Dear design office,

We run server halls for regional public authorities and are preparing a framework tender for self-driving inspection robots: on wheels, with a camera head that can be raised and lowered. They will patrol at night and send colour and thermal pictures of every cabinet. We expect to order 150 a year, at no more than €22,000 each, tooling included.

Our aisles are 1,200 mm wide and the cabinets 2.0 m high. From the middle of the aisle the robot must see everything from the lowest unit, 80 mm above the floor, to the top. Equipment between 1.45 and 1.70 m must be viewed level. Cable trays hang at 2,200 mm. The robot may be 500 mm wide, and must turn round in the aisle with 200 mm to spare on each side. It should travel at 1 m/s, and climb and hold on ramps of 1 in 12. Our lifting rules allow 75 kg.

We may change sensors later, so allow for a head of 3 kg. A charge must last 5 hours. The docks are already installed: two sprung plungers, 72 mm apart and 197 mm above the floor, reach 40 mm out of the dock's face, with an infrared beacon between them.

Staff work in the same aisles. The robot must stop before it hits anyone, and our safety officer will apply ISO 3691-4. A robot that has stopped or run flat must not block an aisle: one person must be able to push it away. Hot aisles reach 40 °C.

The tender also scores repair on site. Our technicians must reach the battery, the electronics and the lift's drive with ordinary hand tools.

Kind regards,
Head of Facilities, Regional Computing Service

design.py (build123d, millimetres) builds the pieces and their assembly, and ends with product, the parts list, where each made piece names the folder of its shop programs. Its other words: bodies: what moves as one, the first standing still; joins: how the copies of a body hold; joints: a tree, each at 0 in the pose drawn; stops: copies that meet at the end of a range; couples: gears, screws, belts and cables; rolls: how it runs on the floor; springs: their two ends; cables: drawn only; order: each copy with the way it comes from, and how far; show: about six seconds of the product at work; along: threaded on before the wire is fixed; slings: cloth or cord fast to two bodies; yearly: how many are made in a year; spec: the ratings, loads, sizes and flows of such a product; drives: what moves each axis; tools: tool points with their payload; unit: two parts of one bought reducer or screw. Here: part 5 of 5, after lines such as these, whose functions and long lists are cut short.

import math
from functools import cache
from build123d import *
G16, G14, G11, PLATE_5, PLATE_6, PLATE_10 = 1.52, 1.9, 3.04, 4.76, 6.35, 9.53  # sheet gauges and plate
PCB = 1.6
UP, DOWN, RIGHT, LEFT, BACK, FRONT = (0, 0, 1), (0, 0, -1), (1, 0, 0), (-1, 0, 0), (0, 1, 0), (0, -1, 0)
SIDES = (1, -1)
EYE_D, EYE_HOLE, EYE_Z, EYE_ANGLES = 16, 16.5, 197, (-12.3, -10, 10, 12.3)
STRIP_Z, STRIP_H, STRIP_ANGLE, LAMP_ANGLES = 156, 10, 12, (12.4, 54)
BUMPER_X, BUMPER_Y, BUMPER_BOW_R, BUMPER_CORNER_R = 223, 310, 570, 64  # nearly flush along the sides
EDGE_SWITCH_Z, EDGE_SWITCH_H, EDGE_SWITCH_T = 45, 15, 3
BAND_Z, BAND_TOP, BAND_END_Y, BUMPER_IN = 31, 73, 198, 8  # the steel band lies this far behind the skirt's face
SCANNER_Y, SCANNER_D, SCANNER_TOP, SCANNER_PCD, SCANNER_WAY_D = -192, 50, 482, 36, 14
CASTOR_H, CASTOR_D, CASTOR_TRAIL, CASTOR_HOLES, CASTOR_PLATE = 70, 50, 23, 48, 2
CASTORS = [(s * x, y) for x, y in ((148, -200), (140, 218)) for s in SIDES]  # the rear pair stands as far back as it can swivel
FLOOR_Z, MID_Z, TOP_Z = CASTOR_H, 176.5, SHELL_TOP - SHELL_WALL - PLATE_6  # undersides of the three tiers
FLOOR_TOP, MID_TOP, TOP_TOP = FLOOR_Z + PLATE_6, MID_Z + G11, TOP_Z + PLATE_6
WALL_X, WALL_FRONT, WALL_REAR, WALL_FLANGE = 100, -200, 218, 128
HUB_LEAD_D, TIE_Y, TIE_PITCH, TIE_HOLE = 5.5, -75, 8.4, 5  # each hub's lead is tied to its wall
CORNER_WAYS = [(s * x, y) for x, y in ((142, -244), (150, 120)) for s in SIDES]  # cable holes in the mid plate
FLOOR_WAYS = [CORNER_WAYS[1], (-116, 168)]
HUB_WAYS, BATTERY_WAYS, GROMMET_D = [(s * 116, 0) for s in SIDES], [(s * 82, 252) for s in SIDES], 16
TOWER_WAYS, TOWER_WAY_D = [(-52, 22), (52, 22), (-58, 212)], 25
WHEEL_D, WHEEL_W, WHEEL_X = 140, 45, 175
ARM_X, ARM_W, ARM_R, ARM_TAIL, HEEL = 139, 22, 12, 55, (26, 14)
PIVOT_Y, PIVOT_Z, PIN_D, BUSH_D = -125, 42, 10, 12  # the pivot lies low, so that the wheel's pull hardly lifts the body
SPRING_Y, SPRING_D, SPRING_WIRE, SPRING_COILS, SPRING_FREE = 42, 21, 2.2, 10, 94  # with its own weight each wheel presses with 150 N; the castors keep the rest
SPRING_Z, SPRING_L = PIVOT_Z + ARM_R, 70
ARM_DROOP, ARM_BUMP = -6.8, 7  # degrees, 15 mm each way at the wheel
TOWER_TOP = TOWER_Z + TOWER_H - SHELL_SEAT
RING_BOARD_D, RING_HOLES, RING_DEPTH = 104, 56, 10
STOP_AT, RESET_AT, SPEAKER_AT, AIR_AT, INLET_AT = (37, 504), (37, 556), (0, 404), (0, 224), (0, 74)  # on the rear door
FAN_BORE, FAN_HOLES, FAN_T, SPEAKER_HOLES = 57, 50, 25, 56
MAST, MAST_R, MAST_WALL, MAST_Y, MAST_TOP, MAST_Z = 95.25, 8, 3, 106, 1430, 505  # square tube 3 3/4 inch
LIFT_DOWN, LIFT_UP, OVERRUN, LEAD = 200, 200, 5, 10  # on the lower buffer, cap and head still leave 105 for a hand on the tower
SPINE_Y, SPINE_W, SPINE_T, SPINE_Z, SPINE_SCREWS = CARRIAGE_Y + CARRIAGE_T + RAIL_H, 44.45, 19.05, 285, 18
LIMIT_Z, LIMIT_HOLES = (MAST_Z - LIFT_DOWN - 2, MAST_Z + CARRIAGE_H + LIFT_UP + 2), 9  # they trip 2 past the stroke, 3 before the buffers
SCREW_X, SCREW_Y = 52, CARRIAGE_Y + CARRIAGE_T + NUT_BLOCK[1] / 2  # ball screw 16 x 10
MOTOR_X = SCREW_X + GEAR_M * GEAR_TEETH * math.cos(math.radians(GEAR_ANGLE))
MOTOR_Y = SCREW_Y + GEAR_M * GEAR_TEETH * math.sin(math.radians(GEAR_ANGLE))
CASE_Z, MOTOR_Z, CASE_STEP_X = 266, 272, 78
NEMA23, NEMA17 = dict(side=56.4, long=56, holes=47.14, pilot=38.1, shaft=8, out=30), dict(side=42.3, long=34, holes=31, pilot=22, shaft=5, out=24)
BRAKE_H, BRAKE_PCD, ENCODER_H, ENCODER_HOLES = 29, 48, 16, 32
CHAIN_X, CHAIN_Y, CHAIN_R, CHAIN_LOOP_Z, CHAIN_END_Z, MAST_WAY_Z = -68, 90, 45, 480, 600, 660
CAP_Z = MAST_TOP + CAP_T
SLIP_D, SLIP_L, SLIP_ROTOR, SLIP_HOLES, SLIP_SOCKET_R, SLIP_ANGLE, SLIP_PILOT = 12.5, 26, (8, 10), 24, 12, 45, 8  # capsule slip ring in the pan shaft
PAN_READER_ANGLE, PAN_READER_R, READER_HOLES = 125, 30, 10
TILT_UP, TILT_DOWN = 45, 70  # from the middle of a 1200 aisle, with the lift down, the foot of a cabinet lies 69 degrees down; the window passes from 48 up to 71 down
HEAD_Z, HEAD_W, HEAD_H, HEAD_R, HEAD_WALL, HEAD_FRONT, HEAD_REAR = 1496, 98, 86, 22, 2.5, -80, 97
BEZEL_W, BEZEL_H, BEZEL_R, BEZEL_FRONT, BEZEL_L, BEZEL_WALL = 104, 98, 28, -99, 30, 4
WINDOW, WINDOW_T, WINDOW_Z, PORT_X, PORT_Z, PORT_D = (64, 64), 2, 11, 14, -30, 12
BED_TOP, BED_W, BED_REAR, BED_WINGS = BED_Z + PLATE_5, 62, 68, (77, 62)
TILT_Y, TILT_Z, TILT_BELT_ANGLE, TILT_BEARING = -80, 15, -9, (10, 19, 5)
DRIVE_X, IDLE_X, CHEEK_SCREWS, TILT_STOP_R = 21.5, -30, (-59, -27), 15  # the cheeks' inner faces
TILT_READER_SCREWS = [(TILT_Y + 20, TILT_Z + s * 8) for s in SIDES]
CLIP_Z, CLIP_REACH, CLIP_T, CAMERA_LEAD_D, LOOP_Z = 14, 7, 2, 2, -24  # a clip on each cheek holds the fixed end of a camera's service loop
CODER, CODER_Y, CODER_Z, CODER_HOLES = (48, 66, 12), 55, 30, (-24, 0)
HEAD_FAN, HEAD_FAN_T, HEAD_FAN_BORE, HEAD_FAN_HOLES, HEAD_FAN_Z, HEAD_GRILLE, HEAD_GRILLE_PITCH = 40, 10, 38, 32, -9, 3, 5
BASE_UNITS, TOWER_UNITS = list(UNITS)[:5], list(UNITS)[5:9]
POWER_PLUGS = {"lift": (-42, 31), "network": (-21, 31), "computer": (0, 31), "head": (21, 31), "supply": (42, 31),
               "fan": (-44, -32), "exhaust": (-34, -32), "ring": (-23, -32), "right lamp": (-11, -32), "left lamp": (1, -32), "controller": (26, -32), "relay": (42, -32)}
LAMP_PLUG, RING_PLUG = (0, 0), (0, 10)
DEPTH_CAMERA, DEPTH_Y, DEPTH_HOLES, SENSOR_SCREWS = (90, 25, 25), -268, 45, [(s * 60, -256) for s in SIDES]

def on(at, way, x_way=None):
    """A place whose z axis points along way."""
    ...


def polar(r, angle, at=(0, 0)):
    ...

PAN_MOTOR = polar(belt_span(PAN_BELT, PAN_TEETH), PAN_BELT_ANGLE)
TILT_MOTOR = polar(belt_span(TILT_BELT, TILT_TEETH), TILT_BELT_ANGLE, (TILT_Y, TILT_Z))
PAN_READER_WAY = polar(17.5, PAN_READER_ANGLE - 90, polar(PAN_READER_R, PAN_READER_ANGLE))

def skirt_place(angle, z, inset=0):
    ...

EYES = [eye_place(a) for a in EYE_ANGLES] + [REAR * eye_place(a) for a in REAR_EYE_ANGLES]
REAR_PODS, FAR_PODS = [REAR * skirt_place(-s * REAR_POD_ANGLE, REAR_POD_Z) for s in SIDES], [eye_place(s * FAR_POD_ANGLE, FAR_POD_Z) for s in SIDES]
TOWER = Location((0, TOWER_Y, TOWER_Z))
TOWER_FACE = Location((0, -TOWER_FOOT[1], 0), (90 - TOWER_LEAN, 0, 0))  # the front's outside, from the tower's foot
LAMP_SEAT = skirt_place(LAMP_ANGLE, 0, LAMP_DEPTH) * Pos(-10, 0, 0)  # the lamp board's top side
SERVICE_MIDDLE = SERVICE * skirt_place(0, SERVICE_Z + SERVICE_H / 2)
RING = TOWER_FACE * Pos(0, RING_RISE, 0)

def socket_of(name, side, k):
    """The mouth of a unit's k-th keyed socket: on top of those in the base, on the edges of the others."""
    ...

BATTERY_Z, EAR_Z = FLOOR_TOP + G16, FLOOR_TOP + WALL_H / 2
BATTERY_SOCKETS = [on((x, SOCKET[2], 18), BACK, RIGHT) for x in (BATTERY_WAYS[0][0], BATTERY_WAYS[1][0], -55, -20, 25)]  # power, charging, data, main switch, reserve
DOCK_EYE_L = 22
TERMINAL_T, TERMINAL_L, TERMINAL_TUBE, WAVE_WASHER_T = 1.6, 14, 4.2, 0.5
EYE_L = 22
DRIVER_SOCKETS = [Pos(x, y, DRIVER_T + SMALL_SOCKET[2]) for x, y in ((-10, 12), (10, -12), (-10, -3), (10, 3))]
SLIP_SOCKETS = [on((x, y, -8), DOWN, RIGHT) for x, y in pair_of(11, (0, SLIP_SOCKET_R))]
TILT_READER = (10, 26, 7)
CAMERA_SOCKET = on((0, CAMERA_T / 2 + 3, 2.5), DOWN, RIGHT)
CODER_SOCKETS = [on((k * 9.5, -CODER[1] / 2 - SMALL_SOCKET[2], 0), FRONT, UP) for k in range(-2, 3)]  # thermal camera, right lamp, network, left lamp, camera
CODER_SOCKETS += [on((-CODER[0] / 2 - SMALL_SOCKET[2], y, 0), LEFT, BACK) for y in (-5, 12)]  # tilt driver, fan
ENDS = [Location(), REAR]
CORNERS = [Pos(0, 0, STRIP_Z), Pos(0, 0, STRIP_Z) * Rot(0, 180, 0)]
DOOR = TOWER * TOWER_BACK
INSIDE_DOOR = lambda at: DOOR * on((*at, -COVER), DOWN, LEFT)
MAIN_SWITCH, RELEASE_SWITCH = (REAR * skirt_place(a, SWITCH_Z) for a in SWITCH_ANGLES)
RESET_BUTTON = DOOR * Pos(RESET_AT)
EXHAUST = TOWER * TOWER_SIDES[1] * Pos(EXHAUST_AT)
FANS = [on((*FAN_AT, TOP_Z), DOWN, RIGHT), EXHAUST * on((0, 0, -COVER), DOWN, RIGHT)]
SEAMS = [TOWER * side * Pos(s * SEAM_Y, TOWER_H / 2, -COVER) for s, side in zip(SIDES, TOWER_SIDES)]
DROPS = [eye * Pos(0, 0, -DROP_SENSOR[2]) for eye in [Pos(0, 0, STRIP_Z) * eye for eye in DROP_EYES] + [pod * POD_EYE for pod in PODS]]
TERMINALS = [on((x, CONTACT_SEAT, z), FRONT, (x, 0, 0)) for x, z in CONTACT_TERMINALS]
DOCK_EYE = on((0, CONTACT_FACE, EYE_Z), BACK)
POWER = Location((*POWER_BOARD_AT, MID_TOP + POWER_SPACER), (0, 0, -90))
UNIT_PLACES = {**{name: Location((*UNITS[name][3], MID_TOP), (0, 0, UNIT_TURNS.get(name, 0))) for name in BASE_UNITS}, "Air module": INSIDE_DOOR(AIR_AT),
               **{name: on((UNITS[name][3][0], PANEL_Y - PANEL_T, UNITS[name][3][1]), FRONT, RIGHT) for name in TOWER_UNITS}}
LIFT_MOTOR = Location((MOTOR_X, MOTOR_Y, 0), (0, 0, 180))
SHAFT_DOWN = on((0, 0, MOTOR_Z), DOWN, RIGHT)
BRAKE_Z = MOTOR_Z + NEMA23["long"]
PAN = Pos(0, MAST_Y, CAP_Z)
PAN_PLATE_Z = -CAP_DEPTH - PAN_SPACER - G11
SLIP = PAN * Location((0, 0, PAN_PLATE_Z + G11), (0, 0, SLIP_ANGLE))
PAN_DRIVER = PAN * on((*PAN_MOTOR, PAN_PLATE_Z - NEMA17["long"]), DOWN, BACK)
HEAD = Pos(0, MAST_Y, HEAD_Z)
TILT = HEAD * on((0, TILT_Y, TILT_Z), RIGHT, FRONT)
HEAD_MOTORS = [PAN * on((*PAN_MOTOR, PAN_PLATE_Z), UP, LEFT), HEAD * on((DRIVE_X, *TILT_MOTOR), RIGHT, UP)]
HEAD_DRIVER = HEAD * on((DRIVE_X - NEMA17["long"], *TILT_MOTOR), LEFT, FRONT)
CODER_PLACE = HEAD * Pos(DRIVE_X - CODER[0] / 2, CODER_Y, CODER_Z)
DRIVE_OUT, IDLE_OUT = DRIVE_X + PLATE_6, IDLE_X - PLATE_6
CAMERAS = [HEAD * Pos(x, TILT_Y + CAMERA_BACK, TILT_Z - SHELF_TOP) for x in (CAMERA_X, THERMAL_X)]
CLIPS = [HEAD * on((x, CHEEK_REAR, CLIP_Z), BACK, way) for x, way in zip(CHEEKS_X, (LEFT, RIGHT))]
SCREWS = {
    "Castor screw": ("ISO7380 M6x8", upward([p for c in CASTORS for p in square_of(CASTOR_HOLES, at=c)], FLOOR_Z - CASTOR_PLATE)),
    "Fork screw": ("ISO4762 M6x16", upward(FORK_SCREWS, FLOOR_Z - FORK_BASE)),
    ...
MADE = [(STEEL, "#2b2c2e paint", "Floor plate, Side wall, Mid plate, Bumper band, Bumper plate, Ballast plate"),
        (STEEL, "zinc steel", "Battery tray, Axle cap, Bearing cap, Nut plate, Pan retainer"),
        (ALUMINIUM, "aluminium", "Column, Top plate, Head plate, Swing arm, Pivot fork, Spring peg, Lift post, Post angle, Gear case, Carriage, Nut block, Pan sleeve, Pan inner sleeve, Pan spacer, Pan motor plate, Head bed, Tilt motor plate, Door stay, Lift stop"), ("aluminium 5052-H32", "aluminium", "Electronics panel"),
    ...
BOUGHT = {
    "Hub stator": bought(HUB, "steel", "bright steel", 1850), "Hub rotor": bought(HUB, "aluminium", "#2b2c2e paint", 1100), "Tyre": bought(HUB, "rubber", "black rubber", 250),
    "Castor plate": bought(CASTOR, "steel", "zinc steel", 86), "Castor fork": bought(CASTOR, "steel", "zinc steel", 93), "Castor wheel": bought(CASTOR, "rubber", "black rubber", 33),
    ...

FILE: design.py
PIECES = {**{name: {"folder": name.lower().replace(" ", "_"), "material": material, "finish": finish} for material, finish, names in MADE for name in names.split(", ")},
          **BOUGHT, **{name: {"bought": size} for name, (size, _) in SCREWS.items()}}


def c(name, *numbers):
    """Copies by number: all of a screw, or the first of a piece."""
    return [f"{name}-{k}" for k in numbers or range(1, len(SCREWS[name][1]) + 1 if name in SCREWS else 2)]


def each(*names):
    return [copy for name in names for copy in c(name)]


def first(name, count):
    return c(name, *range(1, count + 1))


def way_of(place):
    return [round(v, 5) for v in Plane(place).z_dir]


def put(copies, way=None, travel=40):
    return [{"put": c(copies) if isinstance(copies, str) and copies[0] != "@" else [copies] if isinstance(copies, str) else copies, **({"from": list(way), "travel": travel} if way else {})}]


def drive(name, *numbers, travel=0):
    """Steps that drive a set of screws, those of one direction together."""
    size, places = SCREWS[name]
    ways = {}
    for k in numbers or range(1, len(places) + 1):
        ways.setdefault(tuple(way_of(places[k - 1])), []).append(f"{name}-{k}")
    return [step for way, copies in ways.items() for step in put(copies, way, travel or float(size.split("x")[1]) + 2)]


def group(name, *steps):
    return [{"group": name, "steps": [step for part in steps for step in part]}]


def bearing(name, k):
    return c(f"{name} bearing outer", k) + c(f"{name} bearing inner", k)


def wheel_unit(k, side):
    """It comes from below with the arm on its droop stop, where the spring is all but free; the fork's screws draw it up."""
    out, inward, pair = (side, 0, 0), (-side, 0, 0), (2 * k - 1, 2 * k)
    return [*put(c("Spring peg", k), DOWN), *drive("Peg screw", k),
            *group(f"wheel {k}", put(c("Swing arm", k)), put(c("Pivot bush", pair[0]), RIGHT, 12), put(c("Pivot bush", pair[1]), LEFT, 12), drive("Spring seat screw", k),
                   put(c("Pivot fork", k), UP), put(c("Pivot pin", k), out, 60), put(c("Pivot circlip", k), inward, 8),
                   put(c("Hub stator", k) + c("Hub rotor", k) + c("Tyre", k), UP, 90), put(c("Axle cap", k), UP), drive("Axle screw", *pair), put(c("Wheel spring", k), UP)),
            *put(f"@wheel {k}", DOWN, 130), *drive("Fork screw", *range(4 * k - 3, 4 * k + 1))]


def bumper_unit(k, way):
    inward = [-v for v in way]
    return [*group(f"bumper {k}", put(c("Bumper band", k)), put(c("Bumper plate", k), inward, 120), put(c("Edge switch", k), way, 100), put(c("Bumper", k), way, 150)),
            *put(f"@bumper {k}", way, 150), *drive("Bumper screw", *range(5 * k - 4, 5 * k + 1))]


def against(place):
    return [-v for v in way_of(place)]


def pod_unit(k):
    return group(f"pod {k}", put(c("Sensor pod", k)), put(c("Drop sensor", k + 2), against(DROPS[k + 1]), 15), drive("Drop sensor screw", 2 * k - 1, 2 * k))


def rear_pod(k, side):
    """It goes in through the battery's opening, along the skirt and out into its holes."""
    return [*pod_unit(k), {"put": [f"@pod {k}"], "path": [[round(12 * v, 2) for v in against(REAR_PODS[k - 1])], [-side * 110, 0, 0], [0, 90, 0]]}]


OUT_OF_DOOR, OUT_OF_FACE = way_of(DOOR), way_of(TOWER_FACE)
# Service: the battery's door comes 150 off on its looped leads, so that a hand can pull the pack's plugs, and is laid aside; the battery slides out at the rear.
# With the pack out, the brake release switch's plug fits the hand battery, 48 V 0.5 Ah with a 2 A fuse, which lies in the tray while the robot is wheeled away.
# Wheels, bumpers and, with the castors turned inward, the skirt come off from below; the deck's lid, once its two sensors are unplugged, bares the base electrics, and the rear hatch the lift's drive and the charging contacts.
# With the tower's top unscrewed and raised a finger's width, the front lifts out of its groove and bares the panel, wherever the mast stands. The pan unit lifts out on its slack leads after two screws.
# The bearing cap's screws are tightened crosswise to 0.5 N m, with thread lock.
# The ball nut is tightened last, with the carriage run down to the foot bearings. Every lead is made up with its plugs: the widest, an RJ45, passes the 22 mm grommets, and none but the slip ring's small ones passes the pan shaft.
# The ball screw's top bearing is pressed on while the screw's bare foot stands on the anvil; keys, gears and their cover follow.
# Each pan bearing is pressed on the shaft by its inner ring; shaft and bearings then slide into the cap as one. The pan motor is pulled outward in its slots and tightened last, through the cap.
# The tilt bearings are pressed on the bare cradle by their inner rings, flanges inward; the cheeks slide over them, and are held against the flanges while their screws are tightened.
# The endless belts are slipped over their pulleys with the motor slid in, and the drag chain is hooked on link by link
ORDER = [
    *put("Floor plate"), *put(first("Side wall", 2), UP), *put(first("Weld nut", 2), FRONT, 10), *put("Mid plate", UP),
    *put(first("Grommet", 8) + first("Floor grommet", 2), UP, 12), *put(first("Column", 4), UP), *drive("Column foot screw"),
    *group("tray", put("Battery tray"), put(first("Tray stud", 4), UP, 14)), {"put": ["@tray"], "path": [[0, 0, 16], [0, 560, 0]]}, *put(first("Tray nut", 4), DOWN, 10),
    *[step for k in range(1, 5) for step in put(c("Castor plate", k) + c("Castor fork", k) + c("Castor wheel", k), DOWN) + drive("Castor screw", *range(4 * k - 3, 4 * k + 1))],
    *wheel_unit(1, 1), *wheel_unit(2, -1), {"put": first("Cable tie", 2), "in_place": "tied"},
    *put(c("Ballast plate", 1), DOWN), *put(c("Ballast plate", 2), DOWN), *drive("Ballast screw"),
    *put(each(*BASE_UNITS), UP, 70), *drive("Base unit screw"), *put(first("Board spacer", 4), UP), *put("Power board", UP), *drive("Power board screw"),
    *group("depth camera", put("Sensor bezel"), put("Depth camera", UP), drive("Depth camera screw")), *put("@depth camera", UP), *drive("Sensor bezel screw"),
    *group("contacts", put("Contact block"), put(first("Charging strip", 2), BACK), drive("Contact screw"), put(first("Ring terminal", 2), FRONT, 12), put(first("Terminal washer", 2), FRONT, 10), drive("Terminal screw"),
           put("Dock sensor", BACK), put("Dock sensor nut", FRONT, 14)), *put("@contacts", UP), *drive("Contact block screw"),
    *group("strip", put("Front strip"), *[put(c("Drop sensor", k + 1), against(DROPS[k]), 15) for k in (0, 1)], drive("Front sensor screw")),
    *[step for k, corner in zip((1, 2), CORNERS) for step in group(f"lamp {k}", put(c("Corner lens", k)), put(c("Corner board", k), against(corner * LAMP_SEAT), 20), drive("Corner board screw", 2 * k - 1, 2 * k))],
    *group("skirt", put("Skirt"), put(c("Skirt block", 1, 2, 3), LEFT), put(c("Skirt block", 4, 5, 6), RIGHT),
           *[put(f"@lamp {k}", against(corner * skirt_place(sum(LAMP_ANGLES) / 2, 0))) for k, corner in zip((1, 2), CORNERS)], put("@strip", BACK), put(first("Door lug", 4), FRONT, 20),
           *[put(c("Lug insert", 2 * k + 1, 2 * k + 2), way_of(SCREWS["Battery door screw"][1][2 * k]), 12) for k in (0, 1)]),
    *put("@skirt", DOWN, 200), *drive("Skirt screw"), *rear_pod(1, 1), *rear_pod(2, -1), *bumper_unit(1, FRONT), *bumper_unit(2, BACK),
    *group("post", put("Lift post"), put(c("Post dowel", 1, 2), DOWN, 12), put(c("Post dowel", 3, 4), UP, 12)),
    *group("carriage", put("Carriage"), put(first("Mast dowel", 2), FRONT, 12)),
    *group("mast", put("Mast"), put("Nut plate", DOWN, 170), drive("Nut plate screw"), put("Mast grommet", LEFT, 10)),
    *group("frame", put("Top plate"), put("Scanner bush", DOWN, 10), put("Laser scanner", UP), drive("Scanner screw"), put(first("Deck standoff", 6), UP, 10), put(first("Tower grommet", 3), UP, 12), put(first("Tower post", 4), UP), drive("Post foot screw"),
           put("Door stay", RIGHT, 20), drive("Stay screw"), put("Fan", DOWN), drive("Intake screw")),
    *group("panel", put("Electronics panel"), put(each(*TOWER_UNITS), FRONT, 60), drive("Tower unit screw")),
    *group("tower", put("Gear case"), put(bearing("Foot", 1), UP), put(bearing("Foot", 2), UP), put("Bearing cap", UP), drive("Bearing cap screw"), put("Buffer", UP, 10),
           put("@post", UP), drive("Lift post foot screw"), put("Rail", FRONT), drive("Rail screw"), put(c("Rail block", 1), UP, 600), put(c("Rail block", 2), UP, 500),
           put("@carriage", FRONT), drive("Block screw"), put(each("Ball screw", "Ball nut"), UP, 200), put("Nut block", UP, 580), drive("Nut block screw"), put("Lock nut", DOWN),
           put(each("Lift motor", "Lift rotor"), UP), drive("Lift motor screw"), put(each("Brake", "Brake disc"), UP, 50), drive("Brake screw"),
           put(each("Lift encoder", "Lift encoder disc"), UP), drive("Lift encoder screw"),
           put(first("Limit switch", 2), LEFT), drive("Limit switch screw"), put("Post angle", BACK), drive("Angle back screw"), put("@frame", UP, 700), drive("Angle top screw"),
           put("@mast", FRONT, 160), drive("Mast screw"), [{"put": c("Drag chain"), "in_place": "threaded"}], drive("Chain mast screw"), drive("Chain post screw"),
           put("@panel", FRONT, 70), drive("Panel screw"),
           put("Head plate", UP, 360), drive("Post head screw"), drive("Lift post head screw"), put(bearing("Top", 1), UP, 20), put("Screw circlip", UP, 8), drive("Ball nut screw"), put("Lift stop", DOWN, 10), drive("Lift stop screw"), put(c("Buffer", 2), DOWN, 10),
           put(c("Gear key", 1), way_of(SCREWS["Gear set screw"][1][0]), 5), put(c("Gear key", 2), way_of(SCREWS["Gear set screw"][1][1]), 5),
           put(c("Lift gear", 1), DOWN, 25), put(c("Lift gear", 2), DOWN, 25), drive("Gear set screw"), put("Gear cover", DOWN), drive("Gear cover screw"),
           put(first("Guide pad", 4), UP, 350), put(first("Pad washer", 8), UP, 5), drive("Pad screw")),
    *put("@tower", UP, 200), *drive("Column head screw"),

    *group("shell", put("Base shell"), *[put(c("Ultrasonic sensor", k + 1), way_of(eye), 25) + put(c("Ultrasonic nut", k + 1), against(eye), 25) for k, eye in enumerate(EYES)],
           put(c("Door lug", 5, 6, 7, 8), against(SERVICE_MIDDLE), 20), *[put(c("Lug insert", 2 * k + 5, 2 * k + 6), way_of(SCREWS["Service hatch screw"][1][2 * k]), 12) for k in (0, 1)]),
    *put("@shell", UP, 1300), *drive("Shell screw"), *put("Deck", UP, 1100), *put("Foot collar", UP, 1000), *drive("Collar screw"),
    *group("ring", put("Ring lens"), put("Ring disc", OUT_OF_FACE, 10), put("Ring board", against(TOWER_FACE), 20), drive("Ring board screw")),
    *group("tower shell", put("Tower shell"), put("Left side plate", (1, 1, 0), 20), put("Right side plate", (-1, 1, 0), 20), *[put(c("Seam strip", k + 1), against(seam), 10) for k, seam in enumerate(SEAMS)],
           put(first("Door rail", 2), against(DOOR), 15), put(first("Rail insert", 6), OUT_OF_DOOR, 12), put(c("Fan", 2), against(EXHAUST)), drive("Fan screw"), put(first("Fan nut", 4), against(EXHAUST), 12)),
    *put("@tower shell", UP, 1000),
    *group("tower front", put("Tower front"), put("@ring", against(TOWER_FACE), 20), put("Tongue", OUT_OF_FACE, 10)), {"put": ["@tower front"], "path": [[0, 0, 6], [0, -120, 0]]},
    *group("top", put("Tower top"), put("Mast wiper", DOWN)), *put("@top", UP, 360), *drive("Tower top screw"),
    *group("pan plate", put("Pan motor plate"), put("Cable bush", UP, 10), put(each("Slip ring", "Slip ring rotor"), UP), drive("Slip ring screw"), put("Slip ring sleeve", UP, 12), put("Pan encoder reader", UP), drive("Pan reader screw")),
    *group("pan motor", put(each("Head motor", "Head rotor")), put("Stepper driver", DOWN), drive("Driver screw", 1, 2), put("Motor pulley", UP, 20), drive("Small pulley set screw", 1)),
    *group("pan shaft", put("Pan shaft"), put(bearing("Pan", 1), DOWN, 60), put(each("Pan inner sleeve", "Pan sleeve"), DOWN, 55), put(bearing("Pan", 2), DOWN), put("Pan circlip", DOWN)),
    *group("pan", put("Mast cap"), put("@pan shaft", DOWN, 60), put("Pan retainer", DOWN), drive("Retainer screw"), put("Neck bush", UP, 10), put("Pan encoder ring", DOWN), put("Pan pulley", DOWN), drive("Large pulley set screw", 1),
           [{"put": c("Pan belt"), "in_place": "wound"}], put(first("Pan spacer", 3), DOWN), put("@pan plate", DOWN, 50), put(first("Pan plate washer", 3), DOWN, 5), drive("Pan plate screw"),
           put("@pan motor", DOWN), drive("Pan motor screw", travel=80)),
    *put("@pan", UP, 140), *drive("Mast cap screw"),
    *group("idle cheek", put(c("Tilt cheek", 2)), put("Tilt stop pin", RIGHT, 12), put("Tilt encoder reader", LEFT), drive("Tilt reader screw")),
    *group("tilt motor", put("Tilt motor plate"), put(c("Head motor", 2) + c("Head rotor", 2), LEFT), drive("Tilt motor screw"), put(c("Stepper driver", 2), LEFT), drive("Driver screw", 3, 4), put("Video coder", LEFT), drive("Coder screw")),
    *group("tub", put("Head tub"), put("Head fan", FRONT), drive("Head fan screw"), put(first("Head fan nut", 4), FRONT, 12)),
    *group("head", put("Camera cradle"), put(bearing("Tilt", 1), RIGHT), put(bearing("Tilt", 2), LEFT), put(each("Camera", "Thermal camera"), UP), drive("Camera screw"),
           put(c("Tilt cheek", 1), RIGHT), put("@idle cheek", LEFT), put("Head bed", DOWN), drive("Cheek screw"),
           put(first("Cable clip", 2), BACK, 10), drive("Clip screw"), put("@tilt motor", UP), drive("Tilt plate screw"),
           put("Tilt encoder ring", LEFT, 15), put(c("Tilt pulley") + c("Motor pulley", 2), RIGHT, 20), drive("Large pulley set screw", 2), drive("Small pulley set screw", 2), [{"put": c("Tilt belt"), "in_place": "wound"}],
           put("@tub", DOWN, 70), put("Head mount", DOWN), drive("Mount screw")),
    *put("@head", UP), *drive("Neck screw"), *put("Head hood", UP), *drive("Hood screw", travel=120),
    *group("bezel", put("Head bezel"), put("Window", FRONT, 10), put(first("Fill lamp", 2), BACK)), *put("@bezel", FRONT), *drive("Head bezel screw", travel=80),
    *put("Battery", BACK, 580), *drive("Battery screw", travel=100),
    *group("battery door", put("Battery door"), put("Main switch", way_of(MAIN_SWITCH)), put("Main switch nut", against(MAIN_SWITCH)),
           put("Brake release switch", way_of(RELEASE_SWITCH)), put("Brake release nut", against(RELEASE_SWITCH))),
    *put("@battery door", BACK, 50), *drive("Battery door screw"),
    *group("tower door", put("Tower door"), put(each("Stop button", "Reset button"), OUT_OF_DOOR), put(each("Stop contacts", "Reset button nut", "Speaker", "Air module"), against(DOOR)),
           drive("Door unit screw"), put(first("Door nut", 4), against(DOOR), 12)),
    *put("@tower door", OUT_OF_DOOR, 60), *drive("Tower door screw"),
    *put("Service hatch", way_of(SERVICE_MIDDLE)), *drive("Service hatch screw"),
    *pod_unit(3), *pod_unit(4), *group("deck lid", put("Deck lid"), *[put(f"@pod {k}", against(pod), 12) for k, pod in zip((3, 4), FAR_PODS)]), *put("@deck lid", UP, 120), *drive("Deck lid screw"),
]

SIDE_NAMES = ((1, "left", 1), (2, "right", -1))
BODIES = {
    "base": c("Floor plate"),
    **{f"{name} arm": c("Swing arm", k) + c("Pivot bush", 2 * k - 1, 2 * k) + c("Axle cap", k) + c("Axle screw", 2 * k - 1, 2 * k) + c("Spring seat screw", k) + c("Hub stator", k) for k, name, _ in SIDE_NAMES},
    **{f"{name} wheel": c("Hub rotor", k) + c("Tyre", k) for k, name, _ in SIDE_NAMES},
    **{f"castor {part} {k}": c(f"Castor {part}", k) for k in range(1, 5) for part in ("fork", "wheel")},
    "ball screw": each("Ball screw", "Lock nut", "Top bearing inner", "Screw circlip", "Lift gear", "Gear key") + first("Foot bearing inner", 2) + c("Gear set screw", 1),
    "lift rotor": each("Lift rotor", "Brake disc", "Lift encoder disc") + c("Lift gear", 2) + c("Gear key", 2) + c("Gear set screw", 2),
    "mast": each("Mast", "Carriage", "Nut block", "Ball nut", "Nut plate", "Block screw", "Nut block screw", "Ball nut screw", "Mast screw", "Chain mast screw", "Mast cap", "Mast cap screw", "Pan sleeve", "Pan retainer", "Retainer screw",
                 "Nut plate screw", "Mast grommet", "Slip ring", "Slip ring screw", "Cable bush", "Pan motor plate", "Pan plate screw", "Head motor", "Pan motor screw", "Stepper driver", "Pan encoder reader", "Pan reader screw", "Pan belt")
    + first("Rail block", 2) + first("Pan bearing outer", 2) + first("Pan spacer", 3) + first("Pan plate washer", 3) + first("Mast dowel", 2) + c("Driver screw", 1, 2),
    "pan rotor": each("Head rotor", "Motor pulley") + c("Small pulley set screw", 1),
    "head": each("Pan shaft", "Pan inner sleeve", "Neck bush", "Pan circlip", "Slip ring rotor", "Slip ring sleeve", "Pan encoder ring", "Pan pulley", "Head mount", "Neck screw", "Mount screw", "Head tub", "Head hood", "Hood screw", "Head bezel", "Head bezel screw", "Window",
                 "Head bed", "Video coder", "Coder screw", "Cheek screw", "Tilt stop pin", "Tilt encoder reader", "Tilt reader screw", "Tilt motor plate", "Tilt plate screw", "Tilt motor screw", "Tilt belt", "Clip screw", "Head fan", "Head fan screw")
    + first("Head fan nut", 4) + first("Cable clip", 2) + first("Fill lamp", 2) + first("Pan bearing inner", 2) + first("Tilt cheek", 2) + first("Tilt bearing outer", 2) + c("Large pulley set screw", 1) + c("Head motor", 2) + c("Stepper driver", 2) + c("Driver screw", 3, 4),
    "tilt rotor": c("Head rotor", 2) + c("Motor pulley", 2) + c("Small pulley set screw", 2),
    "cradle": each("Camera cradle", "Camera", "Thermal camera", "Camera screw", "Tilt encoder ring", "Tilt pulley") + first("Tilt bearing inner", 2) + c("Large pulley set screw", 2),
}


def joined(how, *pairs):
    """Each of the first copies to the second, or to its like in a list."""
    return [[a, b, how] for ones, others in pairs for a, b in zip(ones, others * len(ones) if len(others) == 1 else others)]


def twice(name, count):
    return [copy for copy in first(name, count) for _ in range(2)]


JOINS = [
    *joined("weld", (first("Side wall", 2), c("Floor plate")), (first("Side wall", 2), c("Mid plate")), (first("Bumper plate", 2), first("Bumper band", 2)), (first("Weld nut", 2), first("Side wall", 2))),  # before coating
    # Two-part acrylic adhesive on the plastics, contact adhesive on rubber and felt, neutral silicone under the window, retaining compound in the encoder rings
    *joined("glue", (first("Bumper", 2), first("Bumper band", 2)), (first("Edge switch", 2), first("Bumper band", 2)), (c("Ring disc"), c("Ring lens")), (c("Mast wiper"), c("Tower top")),
            (first("Skirt block", 6) + first("Corner lens", 2) + first("Door lug", 4) + first("Sensor pod", 2) + c("Front strip"), c("Skirt")), (c("Sensor pod", 3, 4), c("Deck lid")), (c("Window") + first("Fill lamp", 2), c("Head bezel")),
            (each("Tongue", "Ring lens"), c("Tower front")), (each("Left side plate", "Right side plate") + first("Door rail", 2) + first("Seam strip", 2), c("Tower shell")), (c("Door lug", 5, 6, 7, 8), c("Base shell")),
            (c("Scanner bush"), c("Top plate")), (c("Cable bush"), c("Pan motor plate")), (each("Neck bush", "Pan encoder ring"), c("Pan shaft")), (c("Tilt encoder ring"), c("Camera cradle"))),
    *joined("snap", (first("Grommet", 8), c("Mid plate")), (first("Floor grommet", 2), c("Floor plate")), (c("Mast grommet"), c("Mast")), (first("Tower grommet", 3), c("Top plate"))),
    *joined("tie", (first("Cable tie", 2), first("Side wall", 2))),
    *joined("press", (first("Pivot bush", 4), twice("Swing arm", 2)), (first("Post dowel", 4), c("Lift post")), (first("Mast dowel", 2), c("Carriage")), (c("Tilt stop pin"), c("Tilt cheek", 2)),
            (each("Slip ring rotor", "Pan shaft"), c("Slip ring sleeve")),
            (first("Tilt bearing inner", 2), c("Camera cradle")), (first("Pan bearing inner", 2), c("Pan shaft"))),
    *joined("press", (first("Tray stud", 4), c("Battery tray"))),  # self-clinching: the sheet flows into a groove under the head
    *joined("press", (first("Lug insert", 8), first("Door lug", 8)),
            (c("Rail insert", 1, 2, 3), c("Door rail", 1)), (c("Rail insert", 4, 5, 6), c("Door rail", 2))),  # knurled, and melted in
    *joined("press", (first("Foot bearing inner", 2) + c("Top bearing inner"), c("Ball screw"))),  # a light push fit; the lock nut and the circlip hold them
    *joined("press", (each("Brake disc", "Lift encoder disc"), c("Lift rotor"))),  # each hub is pushed on, and has its own set screw on the shaft's flat
]


def hinge(name, parent, child, at, axis, limits=None):
    return {"name": name, "type": "hinge", "on": parent, "moves": child, "at": list(at), "axis": list(axis), **({"range": list(limits)} if limits else {})}


LIFT_ENDS = [-LIFT_DOWN - OVERRUN, LIFT_UP + OVERRUN]  # from buffer to buffer
JOINTS = [
    *[hinge(f"{name} suspension", "base", f"{name} arm", (s * ARM_X, PIVOT_Y, PIVOT_Z), RIGHT, (ARM_DROOP, ARM_BUMP)) for _, name, s in SIDE_NAMES],
    *[hinge(f"{name} wheel", f"{name} arm", f"{name} wheel", (s * WHEEL_X, 0, WHEEL_D / 2), RIGHT) for _, name, s in SIDE_NAMES],
    *[hinge(f"castor swivel {k}", "base", f"castor fork {k}", (x, y, CASTOR_H), UP) for k, (x, y) in enumerate(CASTORS, 1)],
    *[hinge(f"castor roll {k}", f"castor fork {k}", f"castor wheel {k}", (x, y + CASTOR_TRAIL, CASTOR_D / 2), RIGHT) for k, (x, y) in enumerate(CASTORS, 1)],
    {"name": "lift", "type": "slide", "on": "base", "moves": "mast", "at": [0, MAST_Y, TOWER_TOP], "axis": list(UP), "range": LIFT_ENDS},
    hinge("ball screw", "base", "ball screw", (SCREW_X, SCREW_Y, SPINE_Z), UP), hinge("lift rotor", "base", "lift rotor", (MOTOR_X, MOTOR_Y, MOTOR_Z), UP),
    hinge("pan", "mast", "head", (0, MAST_Y, CAP_Z), UP), hinge("pan rotor", "mast", "pan rotor", (PAN * Pos(*PAN_MOTOR, PAN_PLATE_Z)).position, UP),
    hinge("tilt", "head", "cradle", TILT.position, RIGHT, (-TILT_UP, TILT_DOWN)), hinge("tilt rotor", "head", "tilt rotor", (HEAD * Pos(DRIVE_X, *TILT_MOTOR)).position, RIGHT),
]

# ---- Cables

BEND = 3.3  # in diameters


def lead(d, *corners, finish="black rubber", bend=BEND):
    """A cable from socket to socket, bent round its corners. A name among them is the body that carries what follows."""
    body, spots = "base", []
    for corner in corners:
        if isinstance(corner, str):
            body = corner
        else:
            spots.append((body, corner.position if isinstance(corner, Location) else Vector(corner)))
    ways = [(b - a).normalized() for (_, a), (_, b) in zip(spots, spots[1:])]
    through = [(*spots[0], ways[0])]
    for (body, p), u, v in zip(spots[1:], ways, ways[1:]):
        run = bend * d * math.tan(math.radians(u.get_angle(v)) / 2)
        through += [(body, p - u * run, u), (body, p + v * run, v)] if run > 0.01 else [(body, p, u)]
    return {"d": d, "finish": finish, "through": [[body, [round(v, 2) for v in p], [round(v, 4) for v in way]] for body, p, way in through + [(*spots[-1], ways[-1])]]}


def two_wires(cable):
    """A red and a black wire side by side, along the way of a cable."""
    shifted = lambda s: [[body, [round(v + s * cable["d"] / 5, 2) for v in p], way] for body, p, way in cable["through"]]
    return [{"d": cable["d"] / 2, "finish": finish, "through": shifted(s)} for s, finish in zip(SIDES, ("red rubber", "black rubber"))]


def plug(name, side, k):
    return UNIT_PLACES[name] * socket_of(name, side, k) * Pos(0, 0, -1)


def stepper_socket(size):
    return on((0, -size["side"] / 2 - 5, 5 - size["long"]), FRONT)


def board_plug(name):
    return POWER * Pos(*POWER_PLUGS[name], PCB)


def leave(mouth, length):
    return [mouth, mouth * Pos(0, 0, length)]


def reach(mouth, length):
    return leave(mouth, length)[::-1]


def rise(mouth, z):
    """From an upright socket to a level."""
    return [mouth, (mouth.position.X, mouth.position.Y, z)]


def drop(mouth, z):
    return rise(mouth, z)[::-1]


def arch(d, a, b, z, finish="black rubber", body="base"):
    return lead(d, body, *rise(a, z), *drop(b, z), finish=finish)


def lane(way, k, *levels):
    """The k-th of eight places in one of the tower's grommets."""
    return [(*polar(6.5 if k else 0, k * 360 / 7, TOWER_WAYS[way]), z) for z in levels]


def way_through(at, angle, *levels):
    """A place in one of the chassis' grommets."""
    return [(*polar(3, angle, at), z) for z in levels]


def riser(mouth, x, y, z):
    """Up beside the units on the panel, and across under a socket."""
    return [(x, y, 478), (x, y, z), *drop(mouth, z)]


CONTROLLER, RELAY, DRIVER = ((lambda side, k, name=name: plug(name, side, k)) for name in ("Base controller", "Safety relay", "Lift driver"))
BATTERY_PLUGS = [Pos(0, WALL_REAR - 1, BATTERY_Z) * socket for socket in BATTERY_SOCKETS]
DOOR_LOOP_Z = MID_Z - 8  # the battery door's leads hang in loops under the mid plate
PAN_PLUGS, TILT_PLUGS, SLIP_PLUGS, CODER_PLUGS = ([frame * socket * Pos(0, 0, -1) for socket in places]
                                                  for frame, places in ((PAN_DRIVER, DRIVER_SOCKETS), (HEAD_DRIVER, DRIVER_SOCKETS), (SLIP, SLIP_SOCKETS), (CODER_PLACE, CODER_SOCKETS)))
RED, BLUE, YELLOW = "red rubber", "blue rubber", "yellow rubber"
UNDER, ABOVE = 56, 447  # levels under the floor plate and over the top plate


def in_head(*points):
    return [HEAD * Pos(p) for p in points]


def in_pan(*points):
    return [PAN * Pos(p) for p in points]


def hub_lead(k, mouth, z):
    """Forward along the swing arm to its tie, so that the arm's stroke only bends it."""
    side = SIDES[k]
    wall = side * (WALL_X + G11 + HUB_LEAD_D / 2)
    return lead(HUB_LEAD_D, f"{SIDE_NAMES[k][1]} arm", (side * (WHEEL_X - 20), 0, WHEEL_D / 2), (side * 109, 0, WHEEL_D / 2), (side * 109, -14, 104), "base", (wall, TIE_Y, 104), (wall, TIE_Y, 148),
                (*HUB_WAYS[k], 148), (*HUB_WAYS[k], z), *drop(mouth, z), finish=RED)


def door_loop(switch, aside, depth, width):
    """A service loop from a switch on the battery door, up, across and down to the level of the pack's plugs"""
    mouth, corner = leave(switch * on((aside, 0, -26), DOWN), depth)
    x, y, _ = corner.position
    return [mouth, corner, (x, y, DOOR_LOOP_Z), (x - width, y, DOOR_LOOP_Z), (x - width, y, BATTERY_PLUGS[0].position.Z)]


def battery_wire(shift, finish):
    aside, z = Pos(shift, 0, 0), 231  # under the lift's gears
    return lead(5, *leave(aside * BATTERY_PLUGS[0], BATTERY_WAYS[0][1] - WALL_REAR - 5), *[aside * Pos(x, y, z) for x, y in (BATTERY_WAYS[0], (BATTERY_WAYS[0][0], 40), (150, -90))],
                *drop(aside * plug("Main fuse", -1, 0), z), finish=finish)


def charging_wire(k, finish, *corners):
    angle = (-60, 150)[k]
    return lead(3, *leave(TERMINALS[k] * on((TERMINAL_L, 0, TERMINAL_TUBE / 2), RIGHT), 11), *corners, *way_through(BATTERY_WAYS[1], angle, (205, EYE_Z)[k], BATTERY_PLUGS[1].position.Z),
                BATTERY_PLUGS[1] * Pos(polar(3, angle)[0], 0), finish=finish)


def front_drop_lead(k, mouth, z):
    return lead(2.5, *leave(DROPS[k] * on((0, 0, 0), DOWN), 8), (SIDES[k] * 116, -247, 150), *way_through(CORNER_WAYS[k], 90 + SIDES[k] * 90, 150, z), *drop(mouth, z))


def from_pod(k, length):
    return leave(DROPS[k + 2] * on((0, 0, 0), DOWN), length)


def rear_drop_lead(k, mouth, z):
    side = SIDES[k]
    return lead(2.5, *from_pod(k, 22), *way_through(CORNER_WAYS[k + 2], 90, 155, z), (side * 124, -50, z), *drop(mouth, z))


def far_drop_lead(k, mouth):
    """It hangs in a bight, so that the deck's lid lifts far enough to reach its plug."""
    side = SIDES[k]
    return lead(2.5, *from_pod(k + 2, 8), (side * 84, -206, 422), (side * 84, -206, 340), (side * 84, -176, 340), (side * 84, -176, 410), *drop(mouth, 410))


def edge_switch_end(k):
    return leave(ENDS[k] * skirt_place(0, EDGE_SWITCH_Z + EDGE_SWITCH_H / 2, BUMPER_IN), -22)


def eye_lead(k, length, corner, mouth):
    return lead(2.5, *leave(EYES[k] * on((0, 0, -EYE_L), DOWN), length), corner, *drop(mouth, corner[2]))


def lamp_lead(k, z):
    board = CORNERS[k] * LAMP_SEAT * Location((*LAMP_PLUG, -PCB), (180, 0, 0))
    return lead(2.5, *leave(board, 18), *way_through(CORNER_WAYS[k], 90 - SIDES[k] * 60, STRIP_Z, z), *drop(board_plug(("left lamp", "right lamp")[k]), z))


def through_chain(shift):
    """From the chain's fixed end round its loop, and through the grommet into the mast."""
    rear, front, x = CHAIN_Y + 2 * CHAIN_R - shift, CHAIN_Y + shift, CHAIN_X
    loop = [(x, *polar((CHAIN_R - shift) / math.cos(math.radians(10)), -a, (CHAIN_Y + CHAIN_R, CHAIN_LOOP_Z))) for a in range(10, 180, 20)]
    slack = [(-28, front, 1080), (3, front, 1080), (3, front, 980), (36 + shift, front, 980), (36 + shift, front, 1150)]  # lets the pan unit lift out
    return [(-50, 207 + shift, 490), (-50, 207 + shift, 790 + shift), (x, rear, 790 + shift), *loop, "mast", (x, front, MAST_WAY_Z), (-28, front, MAST_WAY_Z), *slack]


def from_slip_ring(y, z):
    """The rotor's leads turn with the head."""
    return ["head", *in_pan((0, y, PAN_PLATE_Z + G11 + SLIP_L + SLIP_ROTOR[1])), *in_head((0, y, z))]


def camera_lead(k, mouth):
    """Its service loop hangs under the camera and rises to the clip: 98 long, where bends of three diameters take 78 at full tilt up and 66 at full tilt down."""
    socket, (x, y, z) = CAMERAS[k] * CAMERA_SOCKET * Pos(0, 0, -1), (CLIPS[k] * Pos(CLIP_REACH, 0, CLIP_T)).position
    low = HEAD_Z + LOOP_Z
    moving = lead(CAMERA_LEAD_D, "cradle", *leave(socket, 7))
    fixed = lead(CAMERA_LEAD_D, "head", ((x + socket.position.X) / 2, (y + socket.position.Y) / 2, low), (x, y, low), (x, y, z), (x, y, mouth.position.Z), *reach(mouth, 10), bend=6)
    return {**moving, "through": moving["through"] + fixed["through"]}


def flood_lamp_wire(k, shift, finish):
    """From its terminal, flat along the bed under the service loops."""
    mouth = Pos(shift / 2, 0, 0) * CODER_PLUGS[(3, 1)[k]]
    terminal, lane_x, low = SIDES[k] * PORT_X + shift, SIDES[k] * 8 + shift / 2, BED_TOP + 0.7
    way = [(terminal, -87, PORT_Z), (terminal, -82, PORT_Z), (lane_x, -60, low), (lane_x, -10, low), (lane_x, -10, CODER_Z)]
    return lead(1.25, "head", *in_head(*way), *reach(mouth, 8), finish=finish)


def head_fan_wire(shift, finish):
    x, y = -26 - shift, HEAD_REAR - HEAD_WALL - HEAD_FAN_T / 2
    mouth = Pos(0, shift, 0) * CODER_PLUGS[6]
    start = mouth.position - HEAD.position
    return lead(1.25, "head", mouth, *in_head((-38, start.Y, CODER_Z), (-38, start.Y, 16), (x, start.Y, 16), (x, y + shift, 16), (x, y + shift, HEAD_FAN_Z), (-HEAD_FAN / 2, y + shift, HEAD_FAN_Z)), finish=finish)


# Rails
#   48 V, in 6 mm2 wire: battery, 20 Ah -> 40 A fuse -> contactor -> the base controller's motor bus, and back over the fuse block's minus bar. The bus feeds both hub servos, 5.5 A rated and 16.5 A peak each,
#       with their drivers and encoders on CAN, and holds their brakes open: without it the springs close them.
#   48 V, 0.5 A: the pack's reserve port -> brake release switch -> base controller, where diodes join it to the cores of both wheel brakes and to nothing else. The port has its own 2 A fuse and lies ahead of main switch,
#       fuse block and contactor, and the pack shuts down with 1 Ah left for it: stopped, tripped, switched off or run flat, the robot can be wheeled by hand for 2 hours.
#   48 V: battery -> 7.5 A fuse -> converter. The main switch and the charging strips go to the pack's management board.
#   24 V 10 A: converter -> power board -> fused outputs to the lift driver (2.8 A motor, 0.4 A brake), computer (1.9 A), pan and tilt drivers (1 A, through the safety relay), network switch (0.8 A, which feeds scanner,
#       router and video coder), base controller and safety relay (0.5 A), and fans and lamps (0.3 A). The base controller switches the lamps through the board's transistors.
#       The converter's lead ends in an XT30, which fits the board's inlet alone; no output's lead fits there, so none can bypass its fuse.
#   5 V: base controller -> ultrasonic, drop and dock sensors; video coder -> camera, thermal camera, fill lamps and head fan; each stepper driver -> its encoder; computer -> depth camera.
# Inputs and outputs
#   Stop button, both edge switches and the scanner's protective field -> safety relay, two channels. At once it cuts the pan and tilt drivers' supply, and opens the base controller's quick-stop input, so that
#       the hubs brake, and the lift driver's safe stop input, so that the lift's brake closes; 1.2 s later, at rest, it drops the contactor, whose mirror contact it reads back, and the wheel brakes close.
#   After the stop button only the reset button restarts it. After a bumper, the base controller may mute that one edge for 2 s, to creep off the obstacle. After the scanner it may restart in a smaller field that is clear.
#   Both hubs' encoders and the brake release's second pole -> base controller -> safety relay. With the brakes released by hand it keeps the contactor open. It selects the scanner's field by speed and direction,
#       and stops the drives if they overrun that field's limit. Every stop is worked out at 1 m/s2 after 0.1 s, which asks a friction of 0.25:
#       ahead to 1 m/s: the stop takes 600; the field is 540 wide and ends 750 ahead of the bumper, and the far drop sensors look 725 ahead of the castors;
#       ahead to 0.3 m/s: the stop takes 75; the field is 540 wide and ends 150 ahead of the bumper, within 540 of the axle's middle;
#       on the spot to 15 degrees a second: the field is what the scanner sees of a circle of 420 about the axle's middle; the body sweeps 336, and the racks of a 1200 aisle stand at 600;
#       creeping, and always astern, to 0.1 m/s: no field; the edge switch answers in 0.05 s, and the stop takes 10 of the bumper's stroke. The rear drop sensors look 175 beyond the castors.
#   From rest and after a turn it keeps to 0.7 m/s, a stop of 315, until the near drop sensors have reached the floor that the far pair has seen.
#   On a ramp, which the map marks, it has the mast down and keeps to 0.4 m/s and 0.4 m/s2, a stop of 240 in 1.1 s, in the field of 750; creeping and astern it keeps to 0.05 m/s there, a stop of 6 in the bumper's stroke.
#   Base controller: the pack's CAN (charge, current, dock voltage), speaker and air module; serial link to the computer. Lift driver: motor, brake, encoder and both limit switches; CAN from the computer.
#   Network switch -> drag chain -> mast -> slip ring -> video coder, whose CAN commands the tilt driver and, back through the slip ring, the pan driver (1.3 A each, halved at rest).
# Most leads are drawn as one sheath for all their cores; the fixed runs are bundled and tied to the columns, the posts and the holes in the panel
CABLES = [
    battery_wire(3, RED), battery_wire(-3, "black rubber"), charging_wire(0, RED, (70, 243, 205)), charging_wire(1, "black rubber"),
    lead(3, *leave(BATTERY_PLUGS[2], 32), *way_through(BATTERY_WAYS[1], 40, BATTERY_PLUGS[2].position.Z, 232), *drop(CONTROLLER(1, 3), 232)),
    lead(3, *door_loop(MAIN_SWITCH, 0, 14, 44), *reach(BATTERY_PLUGS[3], 32)),
    lead(3, *door_loop(RELEASE_SWITCH, 3, 26, 44), *reach(BATTERY_PLUGS[4], 19), finish=RED),
    lead(3, *door_loop(RELEASE_SWITCH, -3, 11, 24), *[(BATTERY_WAYS[0][0], BATTERY_WAYS[0][1] + 4.5, z) for z in (BATTERY_PLUGS[0].position.Z, 216)],
         (60, BATTERY_WAYS[0][1] + 4.5, 216), (60, 200, 216), (96, 40, 216), (96, -40, 216), (96, -85, 272), *drop(CONTROLLER(0, 4), 272), finish=RED),
    arch(5, plug("Main fuse", 1, 0), plug("Contactor", -1, 0), 268, RED), arch(5, plug("Contactor", 1, 1), CONTROLLER(-1, 4), 282, RED), arch(5, plug("Main fuse", 1, 1), CONTROLLER(-1, 10), 290),
    arch(4, plug("Main fuse", 1, 2), plug("Converter", -1, 1), 254, RED), arch(4.5, plug("Converter", -1, 0), board_plug("supply"), 268, RED),
    hub_lead(0, CONTROLLER(1, 10), 244), hub_lead(1, CONTROLLER(1, 1), 252),
    arch(4, board_plug("controller"), CONTROLLER(1, 0), 230), arch(3, board_plug("relay"), RELAY(1, 0), 246), arch(4.5, board_plug("head"), RELAY(1, 3), 276, RED),
    arch(3, RELAY(-1, 5), plug("Contactor", 1, 0), 272, YELLOW), arch(3, RELAY(-1, 3), CONTROLLER(-1, 3), 248, YELLOW),
    lead(3, (-2.2, SCANNER_Y, TOP_TOP), (-2.2, SCANNER_Y, 332), *drop(RELAY(-1, 4), 332), finish=YELLOW),
    lead(3, (-0.5, SCANNER_Y - 3.6, TOP_TOP), (-0.5, SCANNER_Y - 3.6, 318), *drop(RELAY(0, 1), 318), finish=YELLOW), arch(4, CONTROLLER(0, 0), RELAY(0, 0), 304, YELLOW),
    lead(3, *edge_switch_end(0), (-80, -262, 53), *way_through(FLOOR_WAYS[0], -90, 53, 266), *drop(RELAY(-1, 0), 266), finish=YELLOW),
    lead(3, *edge_switch_end(1), (-60, 165, 52), *way_through(FLOOR_WAYS[1], -90, UNDER, 95), *way_through(CORNER_WAYS[3], -90, 155, 244), (-160, -40, 244), (-140, -200, 244), *drop(RELAY(-1, 1), 244), finish=YELLOW),
    front_drop_lead(0, CONTROLLER(-1, 7), 252), front_drop_lead(1, CONTROLLER(-1, 2), 256), rear_drop_lead(0, CONTROLLER(1, 9), 226), rear_drop_lead(1, CONTROLLER(1, 2), 260),
    far_drop_lead(0, CONTROLLER(0, 2)), far_drop_lead(1, CONTROLLER(0, 1)),
    *two_wires(lamp_lead(0, 262)), *two_wires(lamp_lead(1, 258)),
    eye_lead(0, 22, (-128, -246, 278), CONTROLLER(-1, 0)), eye_lead(1, 16, (-104, -238, 280), CONTROLLER(-1, 1)),
    eye_lead(2, 16, (104, -238, 272), CONTROLLER(-1, 8)), eye_lead(3, 22, (128, -238, 228), CONTROLLER(-1, 9)),
    eye_lead(4, 16, (116, 205, 236), CONTROLLER(-1, 6)), eye_lead(5, 16, (-116, 205, 228), CONTROLLER(1, 4)),
    lead(2.5, *leave(DOCK_EYE * on((0, 0, -DOCK_EYE_L), DOWN), 40), (40, 100, 226), *drop(CONTROLLER(1, 8), 226)),
    *two_wires(lead(2.5, *rise(board_plug("fan"), 354), *drop(FANS[0] * Pos(-28, 0, FAN_T), 354))),
    # to the front of the tower; the light ring's lead is untied above the computer, and its loop lets the front come 300 away
    *two_wires(lead(2.5, *rise(board_plug("ring"), 384), *lane(0, 0, 384, ABOVE), (-68, 8, 478), (-68, 8, 960), (-48, 8, 960), (-48, 8, 800),
                    *reach(TOWER * RING * Location((*RING_PLUG, -RING_DEPTH - PCB), (180, 0, 0)), 17))),
    lead(4.5, *rise(board_plug("lift"), 240), *lane(0, 6, 240, ABOVE + 2), *drop(DRIVER(-1, 1), 470), finish=RED),
    lead(3, *rise(RELAY(1, 4), 392), *lane(0, 5, 392, ABOVE), *drop(DRIVER(-1, 0), 472), finish=YELLOW),
    lead(4, *rise(board_plug("computer"), 348), *lane(0, 2, 348, ABOVE), *riser(plug("Computer", -1, 1), -68, 39, 596), finish=RED),
    lead(3, *rise(board_plug("network"), 322), *lane(0, 3, 322, ABOVE), *riser(plug("Network switch", -1, 0), -68, 33, 824), finish=RED),
    lead(4, (2.2, SCANNER_Y, TOP_TOP), (2.2, SCANNER_Y, 364), *lane(0, 4, 364, ABOVE), *riser(plug("Network switch", -1, 1), -68, 20, 814), finish=BLUE),
    lead(4, *rise(CONTROLLER(1, 7), 232), *lane(1, 7, 232, ABOVE), *riser(plug("Computer", -1, 3), 68, 40, 598)),
    lead(4, *leave(on((DEPTH_CAMERA[0] / 2, DEPTH_Y + 16, EYE_Z), RIGHT), 16), (DEPTH_CAMERA[0] / 2 + 16, DEPTH_Y + 16, 266), *lane(1, 5, 266, ABOVE), *riser(plug("Computer", -1, 2), 68, 20, 590), finish=BLUE),
    arch(3, DRIVER(1, 0), plug("Computer", -1, 0), 586),
    lead(4, *leave(plug("Computer", 1, 0), 16), *reach(plug("Network switch", -1, 3), 16), finish=BLUE), lead(4, *leave(plug("Network switch", 1, 0), 8), *reach(plug("Router", -1, 0), 8), finish=BLUE),
    # from the lift driver
    lead(4.5, *rise(DRIVER(-1, 5), 470), *lane(1, 0, ABOVE, BRAKE_Z - 5), *reach(LIFT_MOTOR * SHAFT_DOWN * stepper_socket(NEMA23), 30), finish=RED),
    lead(3, *rise(DRIVER(-1, 6), 470), *lane(1, 1, ABOVE, BRAKE_Z + 20), *reach(on((MOTOR_X, MOTOR_Y - 28, BRAKE_Z + 20), FRONT), 30)),
    lead(3, *rise(DRIVER(-1, 4), 470), *lane(1, 2, ABOVE, BRAKE_Z + BRAKE_H + 8), (80, 45, BRAKE_Z + BRAKE_H + 8), *reach(on((MOTOR_X, MOTOR_Y - 20, BRAKE_Z + BRAKE_H + 8), FRONT), 30)),
    lead(2.5, *rise(DRIVER(-1, 3), 472), *lane(1, 3, ABOVE, 286), (-44, 130, 286), (-44, 182, 286), *reach(on((-SPINE_W / 2 - 11, 182, LIMIT_Z[0]), LEFT), 11)),
    lead(2.5, *rise(DRIVER(-1, 2), 466), *lane(1, 4, ABOVE - 4, 290), *lane(2, 4, 290, ABOVE), (-54, 215, 480), (-54, 215, 820), (-54, 186, 840), *reach(on((-SPINE_W / 2 - 11, 186, LIMIT_Z[1]), LEFT), 20)),
    # to the tower's door and side
    lead(4, *rise(RELAY(1, 1), 268), *lane(2, 0, 268, ABOVE), (-40, 214, 490), (-40, 214, 880), *reach(DOOR * on((STOP_AT[0], STOP_AT[1] - 19, -32), FRONT), 25), finish=YELLOW),
    lead(2.5, *rise(RELAY(-1, 2), 236), *lane(2, 1, 236, ABOVE), (-44, 218, 490), (-44, 218, 870), (-44, 183, 900), (-40, 183, 1010), *reach(RESET_BUTTON * on((0, 0, -26), DOWN), 12), finish=YELLOW),
    *two_wires(lead(2.5, *rise(board_plug("exhaust"), 292), *lane(2, 3, 292, ABOVE), (-62, 220, 480), (-62, 220, 830), (-62, 186, 860), (-96, 186, 890), *reach(FANS[1] * on((-30, 0, 12), LEFT), 21))),
    *two_wires(lead(2.5, *rise(CONTROLLER(1, 5), 244), *lane(2, 2, 244, ABOVE), (-46, 224, 500), *reach(INSIDE_DOOR(SPEAKER_AT) * on((-13, 0, 12), LEFT), 33))),
    lead(3, *rise(CONTROLLER(1, 6), 230), *lane(2, 7, 230, ABOVE), (-32, 222, 480), *reach(plug("Air module", -1, 0), 30)),
    # up the mast
    lead(4.5, *rise(RELAY(1, 2), 294), *lane(2, 6, 294, ABOVE), *through_chain(2.6), *reach(PAN_PLUGS[2], 40), finish=RED),
    lead(4, *riser(plug("Network switch", -1, 2), -68, 26.5, 804)[::-1], *lane(0, 1, ABOVE, 302), *lane(2, 5, 302, ABOVE), *through_chain(-2.6), *reach(SLIP_PLUGS[1], 100), finish=BLUE),
    lead(3, "mast", *leave(PAN_PLUGS[3], 20), *reach(SLIP_PLUGS[0], 64), finish=RED),
    lead(3, "mast", *leave(PAN_PLUGS[1], 14), *in_pan((PAN_MOTOR[0], 18, -131)), *reach(HEAD_MOTORS[0] * stepper_socket(NEMA17), 14)),

    lead(2.5, "mast", *leave(PAN_PLUGS[0], 28), *in_pan((*PAN_READER_WAY, -145), (*PAN_READER_WAY, -52), (*polar(8.5, PAN_READER_ANGLE - 90, polar(PAN_READER_R, PAN_READER_ANGLE)), -52))),
    # in the head
    lead(3, *from_slip_ring(-1.8, CODER_Z), *reach(CODER_PLUGS[2], 6), finish=BLUE),
    lead(3, *from_slip_ring(1.8, TILT_PLUGS[1].position.Z - HEAD_Z), *in_head((-40, 1.8, TILT_PLUGS[1].position.Z - HEAD_Z)), *reach(TILT_PLUGS[1], 12.5), finish=RED),
    camera_lead(0, CODER_PLUGS[4]), camera_lead(1, CODER_PLUGS[0]),
    *[flood_lamp_wire(k, shift, finish) for k in range(2) for shift, finish in ((2.5, RED), (-2.5, "black rubber"))], head_fan_wire(1, RED), head_fan_wire(-1, "black rubber"),
    lead(2.5, "head", *leave(CODER_PLUGS[5], 9), *reach(TILT_PLUGS[0], 11), finish=RED),
    lead(2.5, "head", *leave(HEAD_MOTORS[1] * stepper_socket(NEMA17), 9), *in_head((-38, 75.5, TILT_MOTOR[1])), *reach(TILT_PLUGS[2], 10.5)),
    lead(2, "head", *leave(HEAD * on((IDLE_OUT - TILT_READER[2] / 2, TILT_READER_SCREWS[0][0], TILT_Z - TILT_READER[1] / 2), DOWN), 10), *reach(TILT_PLUGS[3], 12)),
]

product = {
    "name": "Data centre inspection robot", "yearly": 150, "pieces": PIECES, "bodies": BODIES, "joins": JOINS, "joints": JOINTS, "order": ORDER, "cables": CABLES,
    "stops": [stop for k, name, _ in SIDE_NAMES for stop in ({"joint": f"{name} suspension", "at": ARM_DROOP, "between": [f"Swing arm-{k}", f"Pivot fork-{k}"]},
                                                             {"joint": f"{name} suspension", "at": ARM_BUMP, "between": [f"Spring seat screw-{k}", f"Spring peg-{k}"]})]
    + [{"joint": "lift", "at": end, "between": ["Carriage-1", f"Buffer-{k}"]} for k, end in enumerate(LIFT_ENDS, 1)],
    "springs": [{"copy": f"Wheel spring-{k}", "from": [f"{name} arm", [s * ARM_X, SPRING_Y, SPRING_Z]], "to": ["base", [s * ARM_X, SPRING_Y, SPRING_Z + SPRING_L]]} for k, name, s in SIDE_NAMES],
    "couples": [{"follows": "ball screw", "drive": "lift", "ratio": -360 / LEAD, "between": ["Ball screw-1", "Ball nut-1"], "unit": True},
                {"follows": "lift rotor", "drive": "ball screw", "ratio": -1, "between": ["Lift gear-2", "Lift gear-1"]},
                {"follows": "pan rotor", "drive": "pan", "between": ["Motor pulley-1", "Pan pulley-1"], "belt": "Pan belt-1"},
                {"follows": "tilt rotor", "drive": "tilt", "between": ["Motor pulley-2", "Tilt pulley-1"], "belt": "Tilt belt-1"}],
    "slings": [["Drag chain-1", "base", "mast"]],  # a chain of stiff links that bends one way only
    "rolls": {"along": list(FRONT), "wheels": [[f"{name} wheel", f"Tyre-{k}"] for k, name, _ in SIDE_NAMES] + [[f"castor roll {k}", f"Castor wheel-{k}"] for k in range(1, 5)]},
    # Steppers are rated at half of their holding torque or less; the lift's 200 N takes 0.37 N m.
    "drives": [*[{"joint": f"{name} wheel", "by": [f"Hub stator-{k}", f"Hub rotor-{k}"], "rated": 8.5, "peak": 25.5, "speed": 820, "brake": True} for k, name, _ in SIDE_NAMES],
               {"joint": "lift", "by": ["Lift motor-1", "Lift rotor-1"], "rated": 200, "peak": 500, "speed": 120, "brake": True},
               {"joint": "pan", "by": ["Head motor-1", "Head rotor-1"], "rated": 0.5, "peak": 1, "speed": 60},
               {"joint": "tilt", "by": ["Head motor-2", "Head rotor-2"], "rated": 0.32, "peak": 0.65, "speed": 40}],
    "tools": [{"on": "Head mount-1", "at": [0, MAST_Y, HEAD_Z], "payload_kg": 3}],
    "show": [{"move": {"roll": 400}, "seconds": 1.2}, {"move": {"lift": LIFT_UP, "pan": 90, "tilt": -TILT_UP}, "seconds": 1.4}, {"move": {"lift": -LIFT_DOWN, "tilt": TILT_DOWN}, "seconds": 2},
             {"move": {"lift": 0, "pan": -90, "tilt": 0}, "seconds": 1.4}, {"move": {"roll": 800, "pan": 0}, "seconds": 1.2}],
    "spec": {"size": [2 * BUMPER_X, 2 * BUMPER_Y, HEAD_Z + BEZEL_H / 2], "grams": 71000,
             "volts": 48, "watts": 150, "run_hours": 5},
}
